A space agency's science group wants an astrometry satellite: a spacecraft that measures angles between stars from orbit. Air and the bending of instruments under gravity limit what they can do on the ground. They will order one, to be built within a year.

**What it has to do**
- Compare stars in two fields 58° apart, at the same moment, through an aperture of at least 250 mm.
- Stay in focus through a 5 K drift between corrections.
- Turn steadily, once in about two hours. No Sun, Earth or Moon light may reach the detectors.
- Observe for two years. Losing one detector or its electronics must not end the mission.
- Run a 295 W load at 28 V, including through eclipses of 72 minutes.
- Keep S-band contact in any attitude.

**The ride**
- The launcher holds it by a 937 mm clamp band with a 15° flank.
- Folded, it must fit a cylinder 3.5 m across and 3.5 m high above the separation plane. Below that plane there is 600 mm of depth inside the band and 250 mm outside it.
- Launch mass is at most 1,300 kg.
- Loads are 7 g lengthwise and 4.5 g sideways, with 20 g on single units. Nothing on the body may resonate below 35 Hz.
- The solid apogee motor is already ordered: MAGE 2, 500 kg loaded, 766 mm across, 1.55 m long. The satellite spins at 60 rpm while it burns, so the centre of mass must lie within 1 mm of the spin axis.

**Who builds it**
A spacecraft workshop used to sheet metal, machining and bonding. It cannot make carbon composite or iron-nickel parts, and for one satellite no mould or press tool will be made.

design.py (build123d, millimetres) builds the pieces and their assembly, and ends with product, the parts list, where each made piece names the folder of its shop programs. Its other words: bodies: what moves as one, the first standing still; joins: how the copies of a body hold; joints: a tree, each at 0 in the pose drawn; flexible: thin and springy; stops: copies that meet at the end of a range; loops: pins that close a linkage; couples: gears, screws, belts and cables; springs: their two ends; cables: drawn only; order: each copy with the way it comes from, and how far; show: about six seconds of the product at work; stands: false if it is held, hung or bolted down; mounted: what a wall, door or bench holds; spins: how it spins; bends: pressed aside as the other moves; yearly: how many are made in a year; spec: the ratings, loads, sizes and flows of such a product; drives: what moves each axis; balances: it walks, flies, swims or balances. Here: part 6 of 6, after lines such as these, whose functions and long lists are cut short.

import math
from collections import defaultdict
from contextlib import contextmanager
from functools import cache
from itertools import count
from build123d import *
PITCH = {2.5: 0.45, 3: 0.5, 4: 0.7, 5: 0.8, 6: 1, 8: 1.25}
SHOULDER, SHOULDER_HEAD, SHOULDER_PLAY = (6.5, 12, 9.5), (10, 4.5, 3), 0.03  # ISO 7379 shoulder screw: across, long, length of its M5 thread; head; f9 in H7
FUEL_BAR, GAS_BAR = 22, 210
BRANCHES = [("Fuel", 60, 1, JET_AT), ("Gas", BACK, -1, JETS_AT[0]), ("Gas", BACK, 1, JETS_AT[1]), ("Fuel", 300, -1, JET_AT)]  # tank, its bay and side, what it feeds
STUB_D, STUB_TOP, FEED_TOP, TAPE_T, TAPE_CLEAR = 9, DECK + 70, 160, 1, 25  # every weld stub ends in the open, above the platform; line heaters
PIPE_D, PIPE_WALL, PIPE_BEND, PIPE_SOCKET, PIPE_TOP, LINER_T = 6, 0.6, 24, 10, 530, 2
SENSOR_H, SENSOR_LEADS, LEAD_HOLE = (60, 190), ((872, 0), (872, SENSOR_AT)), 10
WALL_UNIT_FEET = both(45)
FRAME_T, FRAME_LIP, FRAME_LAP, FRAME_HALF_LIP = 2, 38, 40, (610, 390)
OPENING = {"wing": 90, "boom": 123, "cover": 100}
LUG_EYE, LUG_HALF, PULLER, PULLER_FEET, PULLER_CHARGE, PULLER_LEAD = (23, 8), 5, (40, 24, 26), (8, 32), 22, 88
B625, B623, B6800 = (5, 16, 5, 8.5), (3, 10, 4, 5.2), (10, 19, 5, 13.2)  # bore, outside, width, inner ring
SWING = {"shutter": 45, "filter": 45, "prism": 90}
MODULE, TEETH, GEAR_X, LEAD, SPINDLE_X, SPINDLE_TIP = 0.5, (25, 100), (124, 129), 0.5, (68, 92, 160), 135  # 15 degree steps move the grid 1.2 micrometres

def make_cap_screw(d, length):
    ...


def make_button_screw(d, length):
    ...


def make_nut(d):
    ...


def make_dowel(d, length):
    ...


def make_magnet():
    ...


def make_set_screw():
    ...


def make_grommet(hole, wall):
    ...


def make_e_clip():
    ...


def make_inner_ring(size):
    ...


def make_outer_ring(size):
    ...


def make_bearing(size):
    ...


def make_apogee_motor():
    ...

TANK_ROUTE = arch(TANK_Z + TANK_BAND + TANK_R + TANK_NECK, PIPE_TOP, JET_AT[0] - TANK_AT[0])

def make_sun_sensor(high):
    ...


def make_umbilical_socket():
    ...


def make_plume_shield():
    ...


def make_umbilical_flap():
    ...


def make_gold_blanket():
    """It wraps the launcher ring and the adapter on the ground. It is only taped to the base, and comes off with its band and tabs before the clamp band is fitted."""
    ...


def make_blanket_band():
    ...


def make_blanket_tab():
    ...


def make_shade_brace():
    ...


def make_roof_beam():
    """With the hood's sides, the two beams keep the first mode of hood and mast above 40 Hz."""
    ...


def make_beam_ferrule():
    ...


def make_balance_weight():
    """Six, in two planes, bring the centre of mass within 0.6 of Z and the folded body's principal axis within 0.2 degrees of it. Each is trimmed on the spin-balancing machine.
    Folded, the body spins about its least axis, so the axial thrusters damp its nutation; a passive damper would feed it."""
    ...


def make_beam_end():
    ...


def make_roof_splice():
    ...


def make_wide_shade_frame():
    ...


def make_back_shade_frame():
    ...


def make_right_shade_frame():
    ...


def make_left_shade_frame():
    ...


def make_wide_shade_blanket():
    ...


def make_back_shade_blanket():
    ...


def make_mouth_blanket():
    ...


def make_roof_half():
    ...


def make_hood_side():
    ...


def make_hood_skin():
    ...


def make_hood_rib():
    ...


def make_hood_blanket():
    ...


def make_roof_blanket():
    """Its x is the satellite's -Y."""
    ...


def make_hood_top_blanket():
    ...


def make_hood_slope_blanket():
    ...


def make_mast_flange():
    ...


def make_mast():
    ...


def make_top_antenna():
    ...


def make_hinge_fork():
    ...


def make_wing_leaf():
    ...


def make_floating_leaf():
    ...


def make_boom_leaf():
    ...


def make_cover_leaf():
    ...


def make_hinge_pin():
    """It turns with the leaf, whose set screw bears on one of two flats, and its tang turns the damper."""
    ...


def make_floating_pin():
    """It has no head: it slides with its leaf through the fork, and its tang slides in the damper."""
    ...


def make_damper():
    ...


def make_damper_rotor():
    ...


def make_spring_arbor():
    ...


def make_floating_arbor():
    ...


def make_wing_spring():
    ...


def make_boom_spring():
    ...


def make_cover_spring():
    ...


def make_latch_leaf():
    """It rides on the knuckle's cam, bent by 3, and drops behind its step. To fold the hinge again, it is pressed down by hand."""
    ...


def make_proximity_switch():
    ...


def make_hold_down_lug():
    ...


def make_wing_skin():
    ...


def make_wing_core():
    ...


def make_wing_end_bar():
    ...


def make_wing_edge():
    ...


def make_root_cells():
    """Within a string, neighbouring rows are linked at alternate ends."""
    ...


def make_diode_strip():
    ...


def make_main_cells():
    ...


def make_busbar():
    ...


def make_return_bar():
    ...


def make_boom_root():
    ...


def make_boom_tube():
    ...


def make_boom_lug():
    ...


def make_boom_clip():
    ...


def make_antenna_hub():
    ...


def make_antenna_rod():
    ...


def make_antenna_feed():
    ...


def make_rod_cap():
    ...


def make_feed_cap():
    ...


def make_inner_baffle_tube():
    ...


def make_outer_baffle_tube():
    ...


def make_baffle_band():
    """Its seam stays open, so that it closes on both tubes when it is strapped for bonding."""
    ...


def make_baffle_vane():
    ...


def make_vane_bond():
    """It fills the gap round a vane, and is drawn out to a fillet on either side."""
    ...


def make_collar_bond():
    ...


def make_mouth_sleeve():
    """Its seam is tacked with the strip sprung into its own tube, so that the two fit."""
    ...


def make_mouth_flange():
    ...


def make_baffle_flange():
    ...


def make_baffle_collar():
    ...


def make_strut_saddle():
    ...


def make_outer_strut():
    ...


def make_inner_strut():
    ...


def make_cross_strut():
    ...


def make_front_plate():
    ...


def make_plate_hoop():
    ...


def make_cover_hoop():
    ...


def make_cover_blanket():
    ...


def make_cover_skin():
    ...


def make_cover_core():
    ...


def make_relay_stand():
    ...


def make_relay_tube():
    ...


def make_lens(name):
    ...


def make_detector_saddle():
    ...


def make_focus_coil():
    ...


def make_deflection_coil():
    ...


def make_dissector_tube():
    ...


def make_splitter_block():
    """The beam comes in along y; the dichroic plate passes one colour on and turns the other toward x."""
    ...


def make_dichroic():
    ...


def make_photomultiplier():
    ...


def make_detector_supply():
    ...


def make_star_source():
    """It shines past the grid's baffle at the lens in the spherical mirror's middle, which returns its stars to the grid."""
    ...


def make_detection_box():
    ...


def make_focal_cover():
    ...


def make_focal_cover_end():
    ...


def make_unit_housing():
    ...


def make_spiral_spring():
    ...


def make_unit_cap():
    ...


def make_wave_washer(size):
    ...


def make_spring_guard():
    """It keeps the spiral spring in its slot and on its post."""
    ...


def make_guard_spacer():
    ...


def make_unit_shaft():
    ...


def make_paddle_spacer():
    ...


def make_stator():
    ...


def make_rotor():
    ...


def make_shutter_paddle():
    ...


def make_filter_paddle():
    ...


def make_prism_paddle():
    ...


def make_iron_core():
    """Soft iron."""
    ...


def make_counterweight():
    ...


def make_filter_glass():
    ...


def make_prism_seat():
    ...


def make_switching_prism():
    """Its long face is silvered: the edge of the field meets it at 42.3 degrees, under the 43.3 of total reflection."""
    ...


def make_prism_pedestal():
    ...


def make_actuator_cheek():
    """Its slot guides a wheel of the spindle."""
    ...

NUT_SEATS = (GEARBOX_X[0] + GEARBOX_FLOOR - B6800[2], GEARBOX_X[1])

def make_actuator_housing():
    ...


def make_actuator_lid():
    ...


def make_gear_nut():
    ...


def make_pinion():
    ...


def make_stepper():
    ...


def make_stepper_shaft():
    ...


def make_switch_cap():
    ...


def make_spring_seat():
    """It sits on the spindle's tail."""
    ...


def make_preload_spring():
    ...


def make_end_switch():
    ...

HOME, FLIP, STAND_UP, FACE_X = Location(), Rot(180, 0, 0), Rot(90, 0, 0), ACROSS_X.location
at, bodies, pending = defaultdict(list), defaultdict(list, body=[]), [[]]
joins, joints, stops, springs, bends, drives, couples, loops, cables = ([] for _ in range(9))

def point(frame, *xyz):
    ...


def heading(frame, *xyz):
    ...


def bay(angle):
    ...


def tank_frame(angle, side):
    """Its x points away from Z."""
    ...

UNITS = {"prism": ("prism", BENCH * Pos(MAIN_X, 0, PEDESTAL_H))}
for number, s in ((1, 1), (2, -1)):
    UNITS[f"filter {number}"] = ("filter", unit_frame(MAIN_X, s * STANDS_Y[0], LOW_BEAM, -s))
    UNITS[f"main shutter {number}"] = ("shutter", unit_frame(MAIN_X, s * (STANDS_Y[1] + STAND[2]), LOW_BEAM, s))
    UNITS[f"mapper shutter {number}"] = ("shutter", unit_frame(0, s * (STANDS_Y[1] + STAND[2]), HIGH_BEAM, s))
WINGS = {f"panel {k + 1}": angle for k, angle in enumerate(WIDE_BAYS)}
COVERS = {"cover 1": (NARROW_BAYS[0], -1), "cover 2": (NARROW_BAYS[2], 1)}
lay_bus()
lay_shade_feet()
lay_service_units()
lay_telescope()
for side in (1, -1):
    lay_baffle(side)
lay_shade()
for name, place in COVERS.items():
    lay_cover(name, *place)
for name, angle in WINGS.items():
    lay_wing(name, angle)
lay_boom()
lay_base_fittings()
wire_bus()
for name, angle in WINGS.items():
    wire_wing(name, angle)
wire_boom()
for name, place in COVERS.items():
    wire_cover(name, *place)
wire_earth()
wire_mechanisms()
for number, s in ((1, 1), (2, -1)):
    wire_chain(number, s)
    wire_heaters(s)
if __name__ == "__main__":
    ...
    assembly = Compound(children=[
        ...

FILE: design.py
        *[place * make_dowel(3, 36) for place in at["Dowel 3x36"]],  # Dowel 3x36
        *[place * make_bearing(B623) for place in at["Guide wheel"]],  # Guide wheel
        *[place * make_actuator_cheek() for place in at["Actuator cheek"]],  # Actuator cheek
        *[place * make_actuator_housing() for place in at["Actuator housing"]],  # Actuator housing
        *[place * make_cap_screw(3, 55) for place in at["Screw M3x55"]],  # Screw M3x55
        *[place * make_outer_ring(B6800) for place in at["Bearing 6800 outer ring"]],  # Bearing 6800 outer ring
        *[place * make_inner_ring(B6800) for place in at["Bearing 6800 inner ring"]],  # Bearing 6800 inner ring
        *[place * make_gear_nut() for place in at["Gear nut"]],  # Gear nut
        *[place * make_actuator_lid() for place in at["Actuator lid"]],  # Actuator lid
        *[place * make_wave_washer(B6800) for place in at["Wave washer 19"]],  # Wave washer 19
        *[place * make_stepper() for place in at["Stepper"]],  # Stepper
        *[place * make_stepper_shaft() for place in at["Stepper shaft"]],  # Stepper shaft
        *[place * make_pinion() for place in at["Pinion"]],  # Pinion
        *[place * make_switch_cap() for place in at["Switch cap"]],  # Switch cap
        *[place * make_spring_seat() for place in at["Spring seat"]],  # Spring seat
        *[place * make_preload_spring() for place in at["Preload spring"]],  # Preload spring
        *[place * make_end_switch() for place in at["End switch"]],  # End switch
        *[place * make_cap_screw(4, 30) for place in at["Screw M4x30"]],  # Screw M4x30
        *[place * make_prism_pedestal() for place in at["Prism pedestal"]],  # Prism pedestal
        *[place * make_unit_housing() for place in at["Unit housing"]],  # Unit housing
        *[place * make_dowel(3, 12) for place in at["Dowel 3x12"]],  # Dowel 3x12
        *[place * make_magnet() for place in at["Magnet"]],  # Magnet
        *[place * make_outer_ring(B625) for place in at["Bearing 625 outer ring"]],  # Bearing 625 outer ring
        *[place * make_inner_ring(B625) for place in at["Bearing 625 inner ring"]],  # Bearing 625 inner ring
        *[place * make_stator() for place in at["Stator"]],  # Stator
        *[place * make_unit_shaft() for place in at["Unit shaft"]],  # Unit shaft
        *[place * make_rotor() for place in at["Rotor"]],  # Rotor
        *[place * make_unit_cap() for place in at["Unit cap"]],  # Unit cap
        *[place * make_wave_washer(B625) for place in at["Wave washer 16"]],  # Wave washer 16
        *[place * make_dowel(3, 10) for place in at["Dowel 3x10"]],  # Dowel 3x10
        *[place * make_spiral_spring() for place in at["Spiral spring"]],  # Spiral spring
        *[place * make_guard_spacer() for place in at["Guard spacer"]],  # Guard spacer
        *[place * make_spring_guard() for place in at["Spring guard"]],  # Spring guard
        *[place * make_cap_screw(2.5, 16) for place in at["Screw M2.5x16"]],  # Screw M2.5x16
        *[place * make_paddle_spacer() for place in at["Paddle spacer"]],  # Paddle spacer
        *[place * make_prism_paddle() for place in at["Prism paddle"]],  # Prism paddle
        *[place * make_iron_core() for place in at["Iron core"]],  # Iron core
        *[place * make_counterweight() for place in at["Counterweight"]],  # Counterweight
        *[place * make_nut(4) for place in at["Nut M4"]],  # Nut M4
        *[place * make_prism_seat() for place in at["Prism seat"]],  # Prism seat
        *[place * make_switching_prism() for place in at["Switching prism"]],  # Switching prism
        *[place * make_relay_tube() for place in at["Relay tube"]],  # Relay tube
        *[place * make_lens("Mapper lens") for place in at["Mapper lens"]],  # Mapper lens
        *[place * make_relay_stand() for place in at["Relay stand"]],  # Relay stand

        *[place * make_shutter_paddle() for place in at["Shutter paddle"]],  # Shutter paddle
        *[place * make_lens("Front relay lens") for place in at["Front relay lens"]],  # Front relay lens
        *[place * make_lens("Rear relay lens") for place in at["Rear relay lens"]],  # Rear relay lens
        *[place * make_filter_paddle() for place in at["Filter paddle"]],  # Filter paddle
        *[place * make_filter_glass() for place in at["Wide filter"]],  # Wide filter
        *[place * make_filter_glass() for place in at["Narrow filter"]],  # Narrow filter
        *[place * make_focus_coil() for place in at["Focus coil"]],  # Focus coil
        *[place * make_deflection_coil() for place in at["Deflection coil"]],  # Deflection coil
        *[place * make_dissector_tube() for place in at["Dissector tube"]],  # Dissector tube
        *[place * make_detector_saddle() for place in at["Detector saddle"]],  # Detector saddle
        *[place * make_splitter_block() for place in at["Splitter block"]],  # Splitter block
        *[place * make_dichroic() for place in at["Dichroic"]],  # Dichroic
        *[place * make_photomultiplier() for place in at["Photomultiplier"]],  # Photomultiplier
        *[place * make_detector_supply() for place in at["Detector supply"]],  # Detector supply
        *[place * make_star_source() for place in at["Star source"]],  # Star source
        *[place * make_cap_screw(4, 16) for place in at["Screw M4x16"]],  # Screw M4x16
        *[place * make_detection_box() for place in at["Detection box"]],  # Detection box
        *[place * make_cap_screw(5, 10) for place in at["Screw M5x10"]],  # Screw M5x10
        *[place * make_cap_screw(5, 14) for place in at["Screw M5x14"]],  # Screw M5x14
        *[place * make_focal_cover() for place in at["Focal cover"]],  # Focal cover
        *[place * make_focal_cover_end() for place in at["Focal cover end"]],  # Focal cover end
        *[place * make_outer_strut() for place in at["Outer strut"]],  # Outer strut
        *[place * make_inner_strut() for place in at["Inner strut"]],  # Inner strut
        *[place * make_cross_strut() for place in at["Cross strut"]],  # Cross strut
        *[place * make_inner_baffle_tube() for place in at["Inner baffle tube"]],  # Inner baffle tube
        *[place * make_baffle_vane() for place in at["Baffle vane"]],  # Baffle vane
        *[place * make_vane_bond() for place in at["Vane bond"]],  # Vane bond
        *[place * make_baffle_band() for place in at["Baffle band"]],  # Baffle band
        *[place * make_outer_baffle_tube() for place in at["Outer baffle tube"]],  # Outer baffle tube
        *[place * make_baffle_flange() for place in at["Baffle flange"]],  # Baffle flange
        *[place * make_baffle_collar() for place in at["Baffle collar"]],  # Baffle collar
        *[place * make_collar_bond() for place in at["Collar bond"]],  # Collar bond
        *[place * make_mouth_sleeve() for place in at["Mouth sleeve"]],  # Mouth sleeve
        *[place * make_mouth_flange() for place in at["Mouth flange"]],  # Mouth flange
        *[place * make_strut_saddle() for place in at["Strut saddle"]],  # Strut saddle
        *[place * make_cap_screw(6, 12) for place in at["Screw M6x12"]],  # Screw M6x12
        *[place * make_left_shade_frame() for place in at["Left shade frame"]],  # Left shade frame
        *[place * make_grommet(LEAD_HOLE, FRAME_T) for place in at["Grommet"]],  # Grommet
        *[place * make_back_shade_frame() for place in at["Back shade frame"]],  # Back shade frame
        *[place * make_right_shade_frame() for place in at["Right shade frame"]],  # Right shade frame
        *[place * make_back_shade_blanket() for place in at["Back shade blanket"]],  # Back shade blanket
        *[place * make_mouth_blanket() for place in at["Mouth blanket"]],  # Mouth blanket
        *[place * make_umbilical_socket() for place in at["Umbilical socket"]],  # Umbilical socket
        *[place * make_umbilical_flap() for place in at["Umbilical flap"]],  # Umbilical flap
        *[place * make_wide_shade_frame() for place in at["Wide shade frame"]],  # Wide shade frame
        *[place * make_shade_brace() for place in at["Shade brace"]],  # Shade brace
        *[place * make_roof_beam() for place in at["Roof beam"]],  # Roof beam
        *[place * make_beam_end() for place in at["Beam end"]],  # Beam end
        *[place * make_beam_ferrule() for place in at["Beam ferrule"]],  # Beam ferrule
        *[place * make_balance_weight() for place in at["Balance weight"]],  # Balance weight
        *[place * make_cap_screw(5, 30) for place in at["Screw M5x30"]],  # Screw M5x30
        *[place * make_roof_splice() for place in at["Roof splice"]],  # Roof splice
        *[place * make_button_screw(5, 12) for place in at["Button screw M5x12"]],  # Button screw M5x12
        *[place * make_wide_shade_blanket() for place in at["Wide shade blanket"]],  # Wide shade blanket
        *[place * make_button_screw(4, 8) for place in at["Button screw M4x8"]],  # Button screw M4x8
        *[place * make_roof_half() for place in at["Roof half"]],  # Roof half
        *[place * make_hood_side() for place in at["Hood side"]],  # Hood side
        *[place * make_hood_blanket() for place in at["Hood blanket"]],  # Hood blanket
        *[place * make_roof_blanket() for place in at["Roof blanket"]],  # Roof blanket
        *[place * make_hood_top_blanket() for place in at["Hood top blanket"]],  # Hood top blanket
        *[place * make_hood_slope_blanket() for place in at["Hood slope blanket"]],  # Hood slope blanket
        *[place * make_hood_skin() for place in at["Hood skin"]],  # Hood skin
        *[place * make_hood_rib() for place in at["Hood rib"]],  # Hood rib
        *[place * make_mast() for place in at["Mast"]],  # Mast
        *[place * make_mast_flange() for place in at["Mast flange"]],  # Mast flange
        *[place * make_top_antenna() for place in at["Top antenna"]],  # Top antenna
        *[place * make_front_plate() for place in at["Front plate"]],  # Front plate
        *[place * make_button_screw(4, 12) for place in at["Button screw M4x12"]],  # Button screw M4x12
        *[place * make_plate_hoop() for place in at["Plate hoop"]],  # Plate hoop
        *[place * make_hinge_fork() for place in at["Hinge fork"]],  # Hinge fork
        *[place * make_latch_leaf() for place in at["Latch leaf"]],  # Latch leaf
        *[place * make_button_screw(3, 8) for place in at["Button screw M3x8"]],  # Button screw M3x8
        *[place * make_proximity_switch() for place in at["Proximity switch"]],  # Proximity switch
        *[place * make_cover_skin() for place in at["Cover skin"]],  # Cover skin
        *[place * make_cover_core() for place in at["Cover core"]],  # Cover core
        *[place * make_cover_hoop() for place in at["Cover hoop"]],  # Cover hoop
        *[place * make_cover_blanket() for place in at["Cover blanket"]],  # Cover blanket
        *[place * make_cover_leaf() for place in at["Cover leaf"]],  # Cover leaf
        *[place * make_hold_down_lug() for place in at["Hold-down lug"]],  # Hold-down lug
        *[place * make_spring_arbor() for place in at["Spring arbor"]],  # Spring arbor
        *[place * make_floating_arbor() for place in at["Floating arbor"]],  # Floating arbor
        *[place * make_cover_spring() for place in at["Cover spring"]],  # Cover spring
        *[place * make_hinge_pin() for place in at["Hinge pin"]],  # Hinge pin
        *[place * make_floating_pin() for place in at["Floating pin"]],  # Floating pin
        *[place * make_e_clip() for place in at["E-clip"]],  # E-clip
        *[place * make_set_screw() for place in at["Set screw"]],  # Set screw
        *[place * make_damper() for place in at["Damper"]],  # Damper
        *[place * make_damper_rotor() for place in at["Damper rotor"]],  # Damper rotor
        *[place * make_cap_screw(3, 25) for place in at["Screw M3x25"]],  # Screw M3x25
        *[place * make_cap_screw(5, 35) for place in at["Screw M5x35"]],  # Screw M5x35
        *[place * make_wing_skin() for place in at["Wing skin"]],  # Wing skin
        *[place * make_wing_core() for place in at["Wing core"]],  # Wing core
        *[place * make_wing_end_bar() for place in at["Wing end bar"]],  # Wing end bar
        *[place * make_wing_edge() for place in at["Wing edge"]],  # Wing edge
        *[place * make_root_cells() for place in at["Root cells"]],  # Root cells
        *[place * make_main_cells() for place in at["Main cells"]],  # Main cells
        *[place * make_busbar() for place in at["Busbar"]],  # Busbar
        *[place * make_diode_strip() for place in at["Diode strip"]],  # Diode strip
        *[place * make_return_bar() for place in at["Return bar"]],  # Return bar
        *[place * make_wing_leaf() for place in at["Wing leaf"]],  # Wing leaf
        *[place * make_floating_leaf() for place in at["Floating leaf"]],  # Floating leaf
        *[place * make_wing_spring() for place in at["Wing spring"]],  # Wing spring
        *[place * make_boom_root() for place in at["Boom root"]],  # Boom root
        *[place * make_boom_leaf() for place in at["Boom leaf"]],  # Boom leaf
        *[place * make_boom_tube() for place in at["Boom tube"]],  # Boom tube
        *[place * make_boom_clip() for place in at["Boom clip"]],  # Boom clip
        *[place * make_boom_lug() for place in at["Boom lug"]],  # Boom lug
        *[place * make_antenna_hub() for place in at["Antenna hub"]],  # Antenna hub
        *[place * make_antenna_rod() for place in at["Antenna rod"]],  # Antenna rod
        *[place * make_rod_cap() for place in at["Rod cap"]],  # Rod cap
        *[place * make_antenna_feed() for place in at["Antenna feed"]],  # Antenna feed
        *[place * make_feed_cap() for place in at["Feed cap"]],  # Feed cap
        *[place * make_boom_spring() for place in at["Boom spring"]],  # Boom spring
        *[place * make_plume_shield() for place in at["Plume shield"]],  # Plume shield
        *[place * make_sun_sensor(SENSOR_H[0]) for place in at["Sun sensor"]],  # Sun sensor
        *[place * make_sun_sensor(SENSOR_H[1]) for place in at["Tall sun sensor"]],  # Tall sun sensor
        *[place * make_apogee_motor() for place in at["Apogee motor"]],  # Apogee motor
        *[place * make_cap_screw(8, 25) for place in at["Screw M8x25"]],  # Screw M8x25
        *[place * make_gold_blanket() for place in at["Gold blanket"]],  # Gold blanket
        *[place * make_blanket_band() for place in at["Blanket band"]],  # Blanket band
        *[place * make_blanket_tab() for place in at["Blanket tab"]],  # Blanket tab
    ])


def flow(kind, angle, side, port):
    """From a tank's outlet through its latch valve to the inlet of what it feeds. The lines that cross-connect the tanks are left out."""
    return {"of": {"Fuel": "hydrazine", "Gas": "nitrogen"}[kind], "bar": {"Fuel": FUEL_BAR, "Gas": GAS_BAR}[kind], "in": point(tank_frame(angle, side), 0, 0, TANK_ROUTE[0][2] - PIPE_SOCKET),
            "out": point(bay(angle), *port, STUB_TOP - PIPE_SOCKET / 2), "bore": PIPE_D - 2}


FOLDED_UP = {**{name: OPENING["wing"] for name in WINGS}, "boom": OPENING["boom"], **{name: OPENING["cover"] for name in COVERS}}

product = {
    "name": "Astrometry satellite",
    "yearly": 1,
    "pieces": {
        "Launcher ring": {"folder": "launcher_ring", "material": "aluminium 6061-T6", "finish": "aluminium"},
        "Thrust cone": {"folder": "thrust_cone", "material": "aluminium 5052-H32", "finish": "aluminium"},
        "Cone ring": {"folder": "cone_ring", "material": "aluminium 6061-T6", "finish": "aluminium"},
        "Lower skin": {"folder": "lower_skin", "material": "aluminium 6061-T6", "finish": "aluminium"},
        "Lower core": {"bought": "aluminium honeycomb 50 kg/m3, 25 mm, cut to size", "finish": "#b8b090 paint", "grams": 1000},
        "Rear lower skin": {"folder": "rear_lower_skin", "material": "aluminium 6061-T6", "finish": "aluminium"},
        "Rear lower core": {"bought": "aluminium honeycomb 50 kg/m3, 25 mm, cut to size", "finish": "#b8b090 paint", "grams": 1000},
        "Long edge bar": {"folder": "long_edge_bar", "material": "aluminium 6061-T6", "finish": "aluminium"},
        "Short edge bar": {"folder": "short_edge_bar", "material": "aluminium 6061-T6", "finish": "aluminium"},
        "Lower seam bar": {"folder": "lower_seam_bar", "material": "aluminium 6061-T6", "finish": "aluminium"},
        "Front seam bar": {"folder": "front_seam_bar", "material": "aluminium 6061-T6", "finish": "aluminium"},
        "Back seam bar": {"folder": "back_seam_bar", "material": "aluminium 6061-T6", "finish": "aluminium"},
        "Ring ferrule": {"folder": "ring_ferrule", "material": "aluminium 6061-T6", "finish": "aluminium"},
        "Jet port liner": {"folder": "jet_port_liner", "material": "PA6", "finish": "white plastic"},
        "Insert": {"folder": "insert", "material": "aluminium 6061-T6", "finish": "aluminium"},
        "Potting": {"bought": "epoxy potting resin with glass bubbles", "finish": "#c8b8a0 plastic", "material": "resin", "grams": 13},
        "Hard point": {"folder": "hard_point", "material": "aluminium 6061-T6", "finish": "aluminium"},
        "Screw M6x40": {"bought": "ISO4762 M6x40"},
        "Base blanket front": {"folder": "base_blanket_front", "material": "PET", "finish": "#241c22 plastic"},
        "Button": {"folder": "button", "material": "PA6", "finish": "white plastic"},
        "Earth button": {"folder": "earth_button", "material": "aluminium 6061-T6", "finish": "white paint"},
        "Separation pad": {"folder": "separation_pad", "material": "aluminium 6061-T6", "finish": "#d9a02a paint"},
        "Base blanket left": {"folder": "base_blanket_left", "material": "PET", "finish": "#241c22 plastic"},
        "Base blanket right": {"folder": "base_blanket_right", "material": "PET", "finish": "#241c22 plastic"},
        "Shear web": {"folder": "shear_web", "material": "aluminium 5052-H32", "finish": "aluminium"},
        "Left shear web": {"folder": "left_shear_web", "material": "aluminium 5052-H32", "finish": "aluminium"},
        "Edge grommet": {"bought": "silicone edge grommet for a hole of 170 in a wall of 2", "finish": "black rubber", "material": "silicone", "grams": 8},
        "Thruster bracket": {"folder": "thruster_bracket", "material": "aluminium 5052-H32", "finish": "aluminium"},
        "Clinch nut": {"bought": "CLINCH M4"},
        "Screw M5x16": {"bought": "ISO4762 M5x16"},
        "Thruster": {"bought": "hydrazine thruster module, three of 5 N, with solenoid valves 28 V 9 W, valve and inlet heaters, thermostat and thermal cut-out", "finish": "copper", "material": "titanium grade 2", "grams": 1300},
        "Screw M4x10": {"bought": "ISO4762 M4x10"},
        "Tank skirt": {"folder": "tank_skirt", "material": "aluminium 5052-H32", "finish": "aluminium"},
        "Tank bond": {"bought": "epoxy resin paste", "finish": "grey plastic", "material": "resin", "grams": 42},
        "Tank heater": {"bought": "polyimide heater band 28 V 10 W with thermostat and thermal cut-out, under foil", "finish": "#d9a02a plastic", "grams": 50},
        "Fuel tank half": {"folder": "fuel_tank_half", "material": "titanium grade 2", "finish": "titanium"},
        "Tank boss": {"folder": "tank_boss", "material": "titanium grade 2", "finish": "titanium"},
        "Pick-up pipe": {"folder": "pick_up_pipe", "material": "titanium grade 2", "finish": "titanium"},
        "Fill valve": {"bought": "fill and drain valve for 210 bar with weld stub 6 mm and sealing cap", "finish": "stainless steel", "material": "titanium grade 2", "grams": 45},
        "Fuel latch valve": {"bought": "hydrazine latch valve 28 V with filter, pressure transducer, heater, thermostat and weld stubs, for 22 bar", "finish": "titanium", "material": "titanium grade 2", "grams": 750},
        "Fuel pipe": {"folder": "fuel_pipe", "material": "titanium grade 2", "finish": "titanium"},
        "Fuel pipe heater": {"bought": "silicone heater tape 28 V 3 W with thermostat and thermal cut-out, under foil", "finish": "#d9a02a plastic", "material": "silicone", "grams": 18},
        "Feed pipe heater": {"bought": "silicone heater tape 28 V 1 W with thermostat and thermal cut-out, under foil", "finish": "#d9a02a plastic", "material": "silicone", "grams": 5},
        "Long feed pipe heater": {"bought": "silicone heater tape 28 V 2 W with thermostat and thermal cut-out, under foil", "finish": "#d9a02a plastic", "material": "silicone", "grams": 9},
        "Gas jets": {"bought": "nitrogen jet cluster 0.02 N with weld stub, regulator for 210 bar and solenoid valves 28 V 4 W", "finish": "#40343c paint", "material": "titanium grade 2", "grams": 1200},
        "Gas latch valve": {"bought": "nitrogen latch valve 28 V with filter, pressure transducer and weld stubs, for 210 bar", "finish": "titanium", "material": "titanium grade 2", "grams": 750},
        "Gas tank half": {"folder": "gas_tank_half", "material": "titanium grade 2", "finish": "titanium"},
        "Backing ring": {"folder": "backing_ring", "material": "titanium grade 2", "finish": "titanium"},
        "Gas pipe": {"folder": "gas_pipe", "material": "titanium grade 2", "finish": "titanium"},
        "Long feed pipe": {"folder": "long_feed_pipe", "material": "titanium grade 2", "finish": "titanium"},
        "Feed pipe": {"folder": "feed_pipe", "material": "titanium grade 2", "finish": "titanium"},
        "Battery": {"bought": "nickel-cadmium battery 28 V 10 Ah", "finish": "aluminium", "grams": 14000},
        "Power unit": {"bought": "power control, battery charge and pyrotechnic unit 28 V 380 W, fused outputs", "finish": "black paint", "grams": 24000},
        "Gyro package": {"bought": "package of five rate-integrating gyros 28 V 50 W", "finish": "black paint", "grams": 19000},
        "Computer": {"bought": "data handling and attitude computer, duplicated, 28 V 45 W", "finish": "black paint", "grams": 27000},
        "Transponder": {"bought": "S-band transponder, duplicated, 28 V 30 W", "finish": "black paint", "grams": 12000},
        "Upper skin": {"folder": "upper_skin", "material": "aluminium 6061-T6", "finish": "aluminium"},
        "Upper core": {"bought": "aluminium honeycomb 50 kg/m3, 25 mm, cut to size", "finish": "#b8b090 paint", "grams": 1750},
        "Port liner": {"folder": "port_liner", "material": "PA6", "finish": "white plastic"},
        "Wide side skin": {"folder": "wide_side_skin", "material": "aluminium 6061-T6", "finish": "aluminium"},
        "Wide side core": {"bought": "aluminium honeycomb 50 kg/m3, 15 mm, cut to size", "finish": "#b8b090 paint", "grams": 770},
        "Side ferrule": {"folder": "side_ferrule", "material": "aluminium 6061-T6", "finish": "aluminium"},
        "Button screw M5x25": {"bought": "ISO7380 M5x25"},
        "Button screw M4x20": {"bought": "ISO7380 M4x20"},
        "Small radiator": {"bought": "silvered glass radiator tiles 210 x 280", "finish": "#9a9aa4 paint", "grams": 40},
        "Wide blanket": {"folder": "wide_blanket", "material": "PET", "finish": "#241c22 plastic"},
        "Radiator strip": {"folder": "radiator_strip", "material": "aluminium 5052-H32", "finish": "aluminium"},
        "Narrow side skin": {"folder": "narrow_side_skin", "material": "aluminium 6061-T6", "finish": "aluminium"},
        "Narrow side core": {"bought": "aluminium honeycomb 50 kg/m3, 15 mm, cut to size", "finish": "#b8b090 paint", "grams": 485},
        "Earth sensor": {"bought": "Earth and Sun sensor 28 V 1 W", "finish": "#40343c paint", "grams": 1000, "threads": [{"male": False, "d": 5, "pitch": PITCH[5], "from": [x, 0, 0], "to": [x, 0, 10]} for x in WALL_UNIT_FEET]},
        "Screw M5x25": {"bought": "ISO4762 M5x25"},
        "Large radiator": {"bought": "silvered glass radiator tiles 520 x 480", "finish": "#4a4f86 paint", "grams": 160},
        "Narrow blanket": {"folder": "narrow_blanket", "material": "PET", "finish": "#241c22 plastic"},
        "Bay blanket": {"folder": "bay_blanket", "material": "PET", "finish": "#241c22 plastic"},
        "Pin puller": {"bought": "pyrotechnic pin puller 6 mm", "finish": "stainless steel", "grams": 150, "threads": [{"male": False, "d": 4, "pitch": PITCH[4], "from": [x, 0, 0], "to": [x, 0, 8]} for x in PULLER_FEET]},
        "Screw M4x22": {"bought": "ISO4762 M4x22"},
        "Back blanket": {"folder": "back_blanket", "material": "PET", "finish": "#241c22 plastic"},
        "Long shade foot": {"folder": "long_shade_foot", "material": "aluminium 6061-T6", "finish": "aluminium"},
        "Short shade foot": {"folder": "short_shade_foot", "material": "aluminium 6061-T6", "finish": "aluminium"},
        "Remote terminal": {"bought": "remote terminal unit, duplicated, 28 V 6 W", "finish": "black paint", "grams": 3000},
        "Drive case": {"folder": "drive_case", "material": "aluminium 6061-T6", "finish": "black paint"},
        "Inverter": {"bought": "payload inverter 28 V 60 W, as two separate converters of 30 W in one case", "finish": "black paint", "grams": 3500},
        "Thermal control box": {"bought": "heater controller, 24 zones, 28 V 50 W", "finish": "black paint", "grams": 3000},
        "Drive board": {"folder": "drive_board", "material": "FR4", "finish": "green plastic"},
        "Screw M3x8": {"bought": "ISO4762 M3x8"},
        "Drive lid": {"folder": "drive_lid", "material": "aluminium 6061-T6", "finish": "black paint"},
        "Case socket": {"bought": "micro-D socket 37-way, keyed, with jackscrews and potted leads", "finish": "#d9a02a paint", "grams": 15},
        "Strut foot": {"folder": "strut_foot", "material": "aluminium 6061-T6", "finish": "aluminium"},
        "Short strut": {"folder": "short_strut", "material": "aluminium 6061-T6", "finish": "black paint"},
        "Strut end": {"folder": "strut_end", "material": "aluminium 6061-T6", "finish": "aluminium"},
        "Screw M6x14": {"bought": "ISO4762 M6x14"},
        "Telescope floor": {"folder": "telescope_floor", "material": "phenolic laminate", "finish": "#1e1e20 plastic"},
        "Screw M5x20": {"bought": "ISO4762 M5x20"},
        "Nut M5": {"bought": "ISO4032 M5"},
        "Telescope side": {"folder": "telescope_side", "material": "phenolic laminate", "finish": "#1e1e20 plastic"},
        "Pupil baffle": {"folder": "pupil_baffle", "material": "phenolic laminate", "finish": "#1e1e20 plastic"},
        "Separator baffle": {"folder": "separator_baffle", "material": "phenolic laminate", "finish": "#1e1e20 plastic"},
        "Baffle block": {"folder": "baffle_block", "material": "aluminium 6063-T6", "finish": "black"},
        "End bulkhead": {"folder": "end_bulkhead", "material": "phenolic laminate", "finish": "#1e1e20 plastic"},
        "Short insert": {"folder": "short_insert", "material": "aluminium 6061-T6", "finish": "aluminium"},
        "Fold bulkhead": {"folder": "fold_bulkhead", "material": "phenolic laminate", "finish": "#1e1e20 plastic"},
        "Telescope roof": {"folder": "telescope_roof", "material": "phenolic laminate", "finish": "#1e1e20 plastic"},
        "Telescope throat": {"folder": "telescope_throat", "material": "phenolic laminate", "finish": "#1e1e20 plastic"},
        "Shim": {"folder": "shim", "material": "stainless steel 304", "finish": "stainless steel"},
        "Beam combiner": {"bought": "glass-ceramic beam combiner 325.6 x 100 with aspheric Schmidt figure for the R 2800 sphere, silvered", "finish": "chrome", "material": "glass", "grams": 13500},
        "Mirror pad": {"folder": "mirror_pad", "material": "stainless steel 430", "finish": "stainless steel"},
        "Dowel 3x14": {"bought": "ISO2338 3x14"},
        "Flexure": {"folder": "flexure", "material": "titanium grade 2", "finish": "titanium"},
        "Screw M4x12": {"bought": "ISO4762 M4x12"},
        "Combiner frame": {"folder": "combiner_frame", "material": "phenolic laminate", "finish": "#1e1e20 plastic"},
        "Dowel 4x24": {"bought": "ISO2338 4x24"},
        "Folding mirror": {"bought": "glass-ceramic flat mirror 356 x 60, silvered", "finish": "chrome", "material": "glass", "grams": 8500},
        "Flat frame": {"folder": "flat_frame", "material": "phenolic laminate", "finish": "#1e1e20 plastic"},
        "Spherical mirror": {"bought": "glass-ceramic mirror 393 x 66, R 2800, silvered", "finish": "chrome", "material": "glass", "grams": 12000},
        "Sphere frame": {"folder": "sphere_frame", "material": "phenolic laminate", "finish": "#1e1e20 plastic"},
        "Telescope top": {"folder": "telescope_top", "material": "phenolic laminate", "finish": "#1e1e20 plastic"},
        "Telescope door": {"folder": "telescope_door", "material": "phenolic laminate", "finish": "#1e1e20 plastic"},
        "Screw M5x12": {"bought": "ISO4762 M5x12"},
        "Mirror cover": {"folder": "mirror_cover", "material": "phenolic laminate", "finish": "#1e1e20 plastic"},
        "Heater mat": {"bought": "polyimide heater mat 28 V 2 W with thermistor", "finish": "#c8802a plastic", "grams": 6},
        "Bench cleat": {"folder": "bench_cleat", "material": "aluminium 6063-T6", "finish": "aluminium"},
        "Dowel 4x12": {"bought": "ISO2338 4x12"},
        "Focal platform": {"folder": "focal_platform", "material": "aluminium 6061-T6", "finish": "aluminium"},
        "Refocus foot": {"folder": "refocus_foot", "material": "aluminium 6061-T6", "finish": "aluminium"},
        "Refocus frame": {"folder": "refocus_frame", "material": "aluminium 6061-T6", "finish": "aluminium"},
        "Collimator": {"bought": "plano-convex lens 56, f 160", "finish": "clear", "material": "glass", "grams": 47},
        "Grid barrel": {"folder": "grid_barrel", "material": "stainless steel 430", "finish": "stainless steel"},
        "Focus lever": {"folder": "focus_lever", "material": "titanium grade 2", "finish": "titanium"},
        "Linkage blade": {"folder": "linkage_blade", "material": "titanium grade 2", "finish": "titanium", "flexible": True},
        "Spindle blade": {"folder": "spindle_blade", "material": "titanium grade 2", "finish": "titanium", "flexible": True},
        "Button screw M3x5": {"bought": "ISO7380 M3x5"},
        "Membrane": {"folder": "membrane", "material": "stainless spring steel 301", "finish": "stainless steel", "flexible": True},
        "Grid mount": {"folder": "grid_mount", "material": "stainless steel 430", "finish": "stainless steel"},
        "Grid": {"bought": "silica field lens with chromium grid of 2688 slits on its face of R 1400", "finish": "clear", "material": "glass", "grams": 37},
        "Pick-off prism": {"bought": "silica pick-off prism with silvered folding face", "finish": "clear", "material": "glass", "grams": 14},
        "Screw M3x12": {"bought": "ISO4762 M3x12"},
        "Screw M4x8": {"bought": "ISO4762 M4x8"},
        "Diagonal mount": {"folder": "diagonal_mount", "material": "aluminium 6061-T6", "finish": "aluminium"},
        "Diagonal mirror": {"bought": "glass-ceramic diagonal mirror 70 x 50", "finish": "chrome", "material": "glass", "grams": 70},
        "Screw M3x10": {"bought": "ISO4762 M3x10"},
        "Spindle": {"folder": "spindle", "material": "stainless steel 303", "finish": "stainless steel", "threads": [{"male": True, "d": 5, "pitch": LEAD, "from": [0, 0, SPINDLE_TIP], "to": [0, 0, SPINDLE_X[1] + 3]}]},
        "Screw M2.5x5": {"bought": "ISO4762 M2.5x5"},
        "Dowel 3x36": {"bought": "ISO2338 3x36"},
        "Guide wheel": {"bought": "BEARING 623"},
        "Actuator cheek": {"folder": "actuator_cheek", "material": "aluminium 6061-T6", "finish": "aluminium"},
        "Actuator housing": {"folder": "actuator_housing", "material": "aluminium 6061-T6", "finish": "aluminium"},
        "Screw M3x55": {"bought": "ISO4762 M3x55"},
        "Bearing 6800 outer ring": {"bought": "BEARING 6800"},
        "Bearing 6800 inner ring": {"bought": "BEARING 6800"},
        "Gear nut": {"folder": "gear_nut", "material": "phosphor bronze", "finish": "bronze", "threads": [{"male": False, "d": 5, "pitch": LEAD, "from": [0, 0, NUT_SEATS[0]], "to": [0, 0, NUT_SEATS[0] + 12]}]},
        "Actuator lid": {"folder": "actuator_lid", "material": "aluminium 6061-T6", "finish": "aluminium"},
        "Wave washer 19": {"bought": "wave spring washer for a bearing of 19, 1.5 high when free, 15 N at 0.8", "finish": "steel", "material": "stainless spring steel 301", "flexible": True, "grams": 0.1},
        "Stepper": {"bought": "stepper motor size 11, 15 degrees, 28 V 0.15 A", "finish": "stainless steel", "grams": 100},
        "Stepper shaft": {"bought": "stepper motor size 11, 15 degrees, 28 V 0.15 A", "finish": "stainless steel", "grams": 5},
        "Pinion": {"folder": "pinion", "material": "stainless steel 303", "finish": "stainless steel"},
        "Switch cap": {"folder": "switch_cap", "material": "aluminium 6061-T6", "finish": "aluminium"},
        "Spring seat": {"folder": "spring_seat", "material": "stainless steel 303", "finish": "stainless steel"},
        "Preload spring": {"folder": "preload_spring", "material": "stainless steel 304", "finish": "stainless steel"},
        "End switch": {"bought": "inductive proximity switch 4 x 25, range 1 mm, 28 V", "finish": "stainless steel", "grams": 3},
        "Screw M4x30": {"bought": "ISO4762 M4x30"},
        "Prism pedestal": {"folder": "prism_pedestal", "material": "aluminium 6061-T6", "finish": "aluminium"},
        "Unit housing": {"folder": "unit_housing", "material": "aluminium 6061-T6", "finish": "aluminium"},
        "Dowel 3x12": {"bought": "ISO2338 3x12"},
        "Magnet": {"bought": "MAGNET 8x4"},
        "Bearing 625 outer ring": {"bought": "BEARING 625"},
        "Bearing 625 inner ring": {"bought": "BEARING 625"},
        "Stator": {"bought": "frameless limited-angle torque motor 34 x 18, 28 V 0.3 A, with Hall sensors", "finish": "copper", "grams": 70},
        "Unit shaft": {"folder": "unit_shaft", "material": "stainless steel 303", "finish": "stainless steel"},
        "Rotor": {"bought": "frameless limited-angle torque motor 34 x 18, 28 V 0.3 A, with Hall sensors", "finish": "blackened steel", "grams": 27},
        "Unit cap": {"folder": "unit_cap", "material": "aluminium 6061-T6", "finish": "aluminium"},
        "Wave washer 16": {"bought": "wave spring washer for a bearing of 16, 1.5 high when free, 15 N at 0.8", "finish": "steel", "material": "stainless spring steel 301", "flexible": True, "grams": 0.1},
        "Dowel 3x10": {"bought": "ISO2338 3x10"},
        "Spiral spring": {"folder": "spiral_spring", "material": "stainless spring steel 301", "finish": "stainless steel"},
        "Guard spacer": {"folder": "guard_spacer", "material": "aluminium 6061-T6", "finish": "aluminium"},
        "Spring guard": {"folder": "spring_guard", "material": "aluminium 5052-H32", "finish": "black"},
        "Screw M2.5x16": {"bought": "ISO4762 M2.5x16"},
        "Paddle spacer": {"folder": "paddle_spacer", "material": "stainless steel 303", "finish": "stainless steel"},
        "Prism paddle": {"folder": "prism_paddle", "material": "aluminium 6061-T6", "finish": "black"},
        "Iron core": {"folder": "iron_core", "material": "free-cutting steel 11SMnPb30", "finish": "nickel"},
        "Counterweight": {"folder": "counterweight", "material": "brass C360", "finish": "brass"},
        "Nut M4": {"bought": "ISO4032 M4"},
        "Prism seat": {"folder": "prism_seat", "material": "aluminium 6061-T6", "finish": "aluminium"},
        "Switching prism": {"bought": "fused silica prism 40 with silvered hypotenuse", "finish": "clear", "material": "glass", "grams": 70},
        "Relay tube": {"folder": "relay_tube", "material": "aluminium 6061-T6", "finish": "black"},
        "Mapper lens": {"bought": "plano-convex lens 38, f 100", "finish": "clear", "material": "glass", "grams": 18},
        "Relay stand": {"folder": "relay_stand", "material": "aluminium 6061-T6", "finish": "aluminium"},
        "Shutter paddle": {"folder": "shutter_paddle", "material": "aluminium 6061-T6", "finish": "black"},
        "Front relay lens": {"bought": "plano-convex lens 38, f 500", "finish": "clear", "material": "glass", "grams": 10},
        "Rear relay lens": {"bought": "plano-convex lens 38, f 60", "finish": "clear", "material": "glass", "grams": 20},
        "Filter paddle": {"folder": "filter_paddle", "material": "aluminium 6061-T6", "finish": "black"},
        "Wide filter": {"bought": "wide-band filter glass 40", "finish": "clear", "material": "glass", "grams": 6},
        "Narrow filter": {"bought": "narrow-band filter glass 40", "finish": "#3a9a4a plastic", "material": "glass", "grams": 6},
        "Focus coil": {"bought": "focus coil of image dissector", "finish": "copper", "grams": 2200},
        "Deflection coil": {"bought": "deflection coils of image dissector", "finish": "copper", "grams": 600},
        "Dissector tube": {"bought": "image dissector tube, S20 cathode", "finish": "clear", "material": "glass", "grams": 250},
        "Detector saddle": {"folder": "detector_saddle", "material": "aluminium 6061-T6", "finish": "aluminium"},
        "Splitter block": {"folder": "splitter_block", "material": "aluminium 6061-T6", "finish": "black"},
        "Dichroic": {"bought": "dichroic plate 40 x 36", "finish": "clear", "material": "glass", "grams": 13},
        "Photomultiplier": {"bought": "photomultiplier, bi-alkali cathode, in shield with calibration light", "finish": "black plastic", "grams": 300},
        "Detector supply": {"bought": "high-voltage module with pulse amplifier 28 V 1 W", "finish": "#d9a02a paint", "grams": 250},
        "Star source": {"bought": "star pattern projector 28 V 0.2 W", "finish": "black plastic", "grams": 90},
        "Screw M4x16": {"bought": "ISO4762 M4x16"},
        "Detection box": {"bought": "detection electronics 28 V 12 W", "finish": "black paint", "grams": 3500},
        "Screw M5x10": {"bought": "ISO4762 M5x10"},
        "Screw M5x14": {"bought": "ISO4762 M5x14"},
        "Focal cover": {"folder": "focal_cover", "material": "aluminium 5052-H32", "finish": "black paint"},
        "Focal cover end": {"folder": "focal_cover_end", "material": "phenolic laminate", "finish": "#1e1e20 plastic"},
        "Outer strut": {"folder": "outer_strut", "material": "aluminium 6061-T6", "finish": "black paint"},
        "Inner strut": {"folder": "inner_strut", "material": "aluminium 6061-T6", "finish": "black paint"},
        "Cross strut": {"folder": "cross_strut", "material": "aluminium 6061-T6", "finish": "black paint"},
        "Inner baffle tube": {"folder": "inner_baffle_tube", "material": "aluminium 5052-H32", "finish": "black paint"},
        "Baffle vane": {"folder": "baffle_vane", "material": "aluminium 5052-H32", "finish": "black paint"},
        "Vane bond": {"bought": "black epoxy resin paste", "finish": "black plastic", "material": "resin", "grams": 28},
        "Baffle band": {"folder": "baffle_band", "material": "aluminium 5052-H32", "finish": "black paint"},
        "Outer baffle tube": {"folder": "outer_baffle_tube", "material": "aluminium 5052-H32", "finish": "black paint"},
        "Baffle flange": {"folder": "baffle_flange", "material": "aluminium 5052-H32", "finish": "black paint"},
        "Baffle collar": {"folder": "baffle_collar", "material": "aluminium 6061-T6", "finish": "aluminium"},
        "Collar bond": {"bought": "black epoxy resin paste", "finish": "black plastic", "material": "resin", "grams": 14},
        "Mouth sleeve": {"folder": "mouth_sleeve", "material": "aluminium 5052-H32", "finish": "black paint"},
        "Mouth flange": {"folder": "mouth_flange", "material": "aluminium 5052-H32", "finish": "black paint"},
        "Strut saddle": {"folder": "strut_saddle", "material": "aluminium 6061-T6", "finish": "aluminium"},
        "Screw M6x12": {"bought": "ISO4762 M6x12"},
        "Left shade frame": {"folder": "left_shade_frame", "material": "aluminium 5052-H32", "finish": "aluminium"},
        "Grommet": {"bought": "silicone grommet for a hole of 10 in a wall of 2", "finish": "black rubber", "material": "silicone", "grams": 1},
        "Back shade frame": {"folder": "back_shade_frame", "material": "aluminium 5052-H32", "finish": "aluminium"},
        "Right shade frame": {"folder": "right_shade_frame", "material": "aluminium 5052-H32", "finish": "aluminium"},
        "Back shade blanket": {"folder": "back_shade_blanket", "material": "PET", "finish": "#241c22 plastic"},
        "Mouth blanket": {"folder": "mouth_blanket", "material": "PET", "finish": "#241c22 plastic"},
        "Umbilical socket": {"bought": "umbilical and arming socket block", "finish": "#40343c paint", "grams": 700, "threads": [{"male": False, "d": 5, "pitch": PITCH[5], "from": [x, 0, 0], "to": [x, 0, 10]} for x in WALL_UNIT_FEET]},
        "Umbilical flap": {"folder": "umbilical_flap", "material": "PET", "finish": "#241c22 plastic"},
        "Wide shade frame": {"folder": "wide_shade_frame", "material": "aluminium 5052-H32", "finish": "aluminium"},
        "Shade brace": {"folder": "shade_brace", "material": "aluminium 6061-T6", "finish": "aluminium"},
        "Roof beam": {"folder": "roof_beam", "material": "aluminium 6061-T6", "finish": "aluminium"},
        "Beam end": {"folder": "beam_end", "material": "aluminium 6061-T6", "finish": "aluminium"},
        "Beam ferrule": {"folder": "beam_ferrule", "material": "aluminium 6061-T6", "finish": "aluminium"},
        "Balance weight": {"folder": "balance_weight", "material": "stainless steel 304", "finish": "stainless steel"},
        "Screw M5x30": {"bought": "ISO4762 M5x30"},
        "Roof splice": {"folder": "roof_splice", "material": "aluminium 5052-H32", "finish": "aluminium"},
        "Button screw M5x12": {"bought": "ISO7380 M5x12"},
        "Wide shade blanket": {"folder": "wide_shade_blanket", "material": "PET", "finish": "#241c22 plastic"},
        "Button screw M4x8": {"bought": "ISO7380 M4x8"},
        "Roof half": {"folder": "roof_half", "material": "aluminium 5052-H32", "finish": "#241c22 paint"},
        "Hood side": {"folder": "hood_side", "material": "aluminium 5052-H32", "finish": "#241c22 paint"},
        "Hood blanket": {"folder": "hood_blanket", "material": "PET", "finish": "#241c22 plastic"},
        "Roof blanket": {"folder": "roof_blanket", "material": "PET", "finish": "#241c22 plastic"},
        "Hood top blanket": {"folder": "hood_top_blanket", "material": "PET", "finish": "#241c22 plastic"},
        "Hood slope blanket": {"folder": "hood_slope_blanket", "material": "PET", "finish": "#241c22 plastic"},
        "Hood skin": {"folder": "hood_skin", "material": "aluminium 5052-H32", "finish": "#241c22 paint"},
        "Hood rib": {"folder": "hood_rib", "material": "aluminium 6063-T6", "finish": "aluminium"},
        "Mast": {"folder": "mast", "material": "aluminium 6061-T6", "finish": "#241c22 paint"},
        "Mast flange": {"folder": "mast_flange", "material": "aluminium 6061-T6", "finish": "#241c22 paint"},
        "Top antenna": {"bought": "S-band cardioid antenna in radome", "finish": "#e09a62 plastic", "grams": 400},
        "Front plate": {"folder": "front_plate", "material": "aluminium 6061-T6", "finish": "#3a2e32 paint"},
        "Button screw M4x12": {"bought": "ISO7380 M4x12"},
        "Plate hoop": {"folder": "plate_hoop", "material": "aluminium 5052-H32", "finish": "black paint"},
        "Hinge fork": {"folder": "hinge_fork", "material": "aluminium 6061-T6", "finish": "aluminium"},
        "Latch leaf": {"folder": "latch_leaf", "material": "stainless spring steel 301", "finish": "stainless steel", "flexible": True},
        "Button screw M3x8": {"bought": "ISO7380 M3x8"},
        "Proximity switch": {"bought": "inductive proximity switch 28 V", "finish": "black plastic", "grams": 3},
        "Cover skin": {"folder": "cover_skin", "material": "aluminium 6061-T6", "finish": "#181418 paint"},
        "Cover core": {"bought": "aluminium honeycomb 50 kg/m3, 9 mm, cut to size", "finish": "#181418 paint", "grams": 75},
        "Cover hoop": {"folder": "cover_hoop", "material": "aluminium 5052-H32", "finish": "black paint"},
        "Cover blanket": {"folder": "cover_blanket", "material": "PET", "finish": "#181418 plastic"},
        "Cover leaf": {"folder": "cover_leaf", "material": "aluminium 6061-T6", "finish": "aluminium"},
        "Hold-down lug": {"folder": "hold_down_lug", "material": "aluminium 6061-T6", "finish": "aluminium"},
        "Spring arbor": {"folder": "spring_arbor", "material": "acetal (POM)", "finish": "white plastic"},
        "Floating arbor": {"folder": "floating_arbor", "material": "acetal (POM)", "finish": "white plastic"},
        "Cover spring": {"folder": "cover_spring", "material": "stainless spring steel 301", "finish": "stainless steel"},
        "Hinge pin": {"folder": "hinge_pin", "material": "stainless steel 303", "finish": "stainless steel"},
        "Floating pin": {"folder": "floating_pin", "material": "stainless steel 303", "finish": "stainless steel"},
        "E-clip": {"bought": "DIN6799 6"},
        "Set screw": {"bought": "ISO4026 M4x8"},
        "Damper": {"bought": "rotary vane damper 5 N m s/rad, for vacuum", "finish": "black paint", "grams": 32},
        "Damper rotor": {"bought": "rotary vane damper 5 N m s/rad, for vacuum", "finish": "stainless steel", "grams": 14},
        "Screw M3x25": {"bought": "ISO4762 M3x25"},
        "Screw M5x35": {"bought": "ISO4762 M5x35"},
        "Wing skin": {"folder": "wing_skin", "material": "aluminium 6061-T6", "finish": "black paint"},
        "Wing core": {"bought": "aluminium honeycomb 50 kg/m3, 20 mm, cut to size", "finish": "#b8b090 paint", "grams": 1960},
        "Wing end bar": {"folder": "wing_end_bar", "material": "aluminium 6061-T6", "finish": "#a85a3c paint"},
        "Wing edge": {"folder": "wing_edge", "material": "aluminium 6063-T6", "finish": "#a85a3c paint"},
        "Root cells": {"bought": "silicon solar cells with cover glass, 12 folded strings of 70 in series, 31 V", "finish": "#2c1622 plastic", "grams": 240},
        "Main cells": {"bought": "silicon solar cells with cover glass, 60 strings of 70 in series, 31 V", "finish": "#2c1622 plastic", "grams": 1870},
        "Busbar": {"folder": "busbar", "material": "copper", "finish": "copper"},
        "Diode strip": {"bought": "strip of flat blocking diodes 100 V 0.5 A, one for each string", "finish": "#2c1622 plastic", "grams": 4},
        "Return bar": {"folder": "return_bar", "material": "copper", "finish": "copper"},
        "Wing leaf": {"folder": "wing_leaf", "material": "aluminium 6061-T6", "finish": "aluminium"},
        "Floating leaf": {"folder": "floating_leaf", "material": "aluminium 6061-T6", "finish": "aluminium"},
        "Wing spring": {"folder": "wing_spring", "material": "stainless spring steel 301", "finish": "stainless steel"},
        "Boom root": {"folder": "boom_root", "material": "aluminium 6061-T6", "finish": "aluminium"},
        "Boom leaf": {"folder": "boom_leaf", "material": "aluminium 6061-T6", "finish": "aluminium"},
        "Boom tube": {"folder": "boom_tube", "material": "aluminium 6061-T6", "finish": "#8a4a38 paint"},
        "Boom clip": {"folder": "boom_clip", "material": "aluminium 6061-T6", "finish": "#efe4cc paint"},
        "Boom lug": {"folder": "boom_lug", "material": "aluminium 6061-T6", "finish": "aluminium"},
        "Antenna hub": {"folder": "antenna_hub", "material": "aluminium 6061-T6", "finish": "#e8d2a8 paint"},
        "Antenna rod": {"folder": "antenna_rod", "material": "aluminium 6061-T6", "finish": "#efe4cc paint"},
        "Rod cap": {"folder": "rod_cap", "material": "PA6", "finish": "#efe4cc plastic"},
        "Antenna feed": {"folder": "antenna_feed", "material": "aluminium 6061-T6", "finish": "#efe4cc paint"},
        "Feed cap": {"folder": "feed_cap", "material": "PA6", "finish": "#efe4cc plastic"},
        "Boom spring": {"folder": "boom_spring", "material": "stainless spring steel 301", "finish": "stainless steel"},
        "Plume shield": {"folder": "plume_shield", "material": "aluminium 5052-H32", "finish": "#6c686c paint"},
        "Sun sensor": {"bought": "Sun sensor 28 V 0.5 W", "finish": "aluminium", "grams": 400},
        "Tall sun sensor": {"bought": "Sun sensor on stand-off 28 V 0.5 W", "finish": "aluminium", "grams": 900},
        "Apogee motor": {"bought": "MAGE 2 solid apogee motor, loaded", "finish": "#6e5a3a plastic", "grams": 500000},
        "Screw M8x25": {"bought": "ISO4762 M8x25"},
        "Gold blanket": {"folder": "gold_blanket", "material": "fabric", "finish": "gold"},
        "Blanket band": {"folder": "blanket_band", "material": "aluminium 5052-H32", "finish": "aluminium"},
        "Blanket tab": {"folder": "blanket_tab", "material": "aluminium 5052-H32", "finish": "white paint"},
        "Telescope foot": {"folder": "telescope_foot", "material": "aluminium 6061-T6", "finish": "aluminium"},
        "Shoulder screw": {"bought": "shoulder screw ISO 7379 6.5 x 12, M5, class 12.9", "finish": "steel", "grams": 7, "threads": [{"male": True, "d": 5, "pitch": PITCH[5], "from": [0, 0, -SHOULDER[1]], "to": [0, 0, -sum(SHOULDER[1:])]}]},
        "Washer M5": {"bought": "ISO7089 M5"},
    },
    "bodies": dict(bodies),
    "joins": joins,
    "joints": joints,
    "stops": stops,
    "loops": loops,
    "couples": couples,
    "springs": springs,
    "bends": bends,
    "drives": drives,
    "cables": cables,
    "order": pending[0],
    "balances": True,
    "stands": False,
    "mounted": ["Launcher ring-1"],  # on the launcher or the test fixture; in orbit nothing holds it
    "spins": {"axis": heading(HOME, 0, 0, 1), "at": point(HOME, 0, 0, 0)},
    "show": [
        {"move": FOLDED_UP, "seconds": 1},
        {"move": {name: 0 for name in [*WINGS, "boom"]}, "seconds": 1.5},
        {"move": {name: 0 for name in COVERS}, "seconds": 0.7},
        {"move": {"refocus": 3, **{name: SWING[kind] for name, (kind, _) in UNITS.items()}}, "seconds": 0.8},
        {"move": {"spin": 360}, "seconds": 3, "steady": True},
    ],
    "spec": {
        "grams": 1140000,
        "volts": 28,
        "watts": 295,
        "hot": {f"{name}-{i + 1}": 20 for name in at if name.endswith(" heater") for i in range(len(at[name]))},  # where their thermostats open
        "loads": [{"in": "Fuel tank half-1", "bar": FUEL_BAR}, {"in": "Gas tank half-1", "bar": GAS_BAR}],
        "flows": [flow(*branch) for branch in BRANCHES],
    },
}
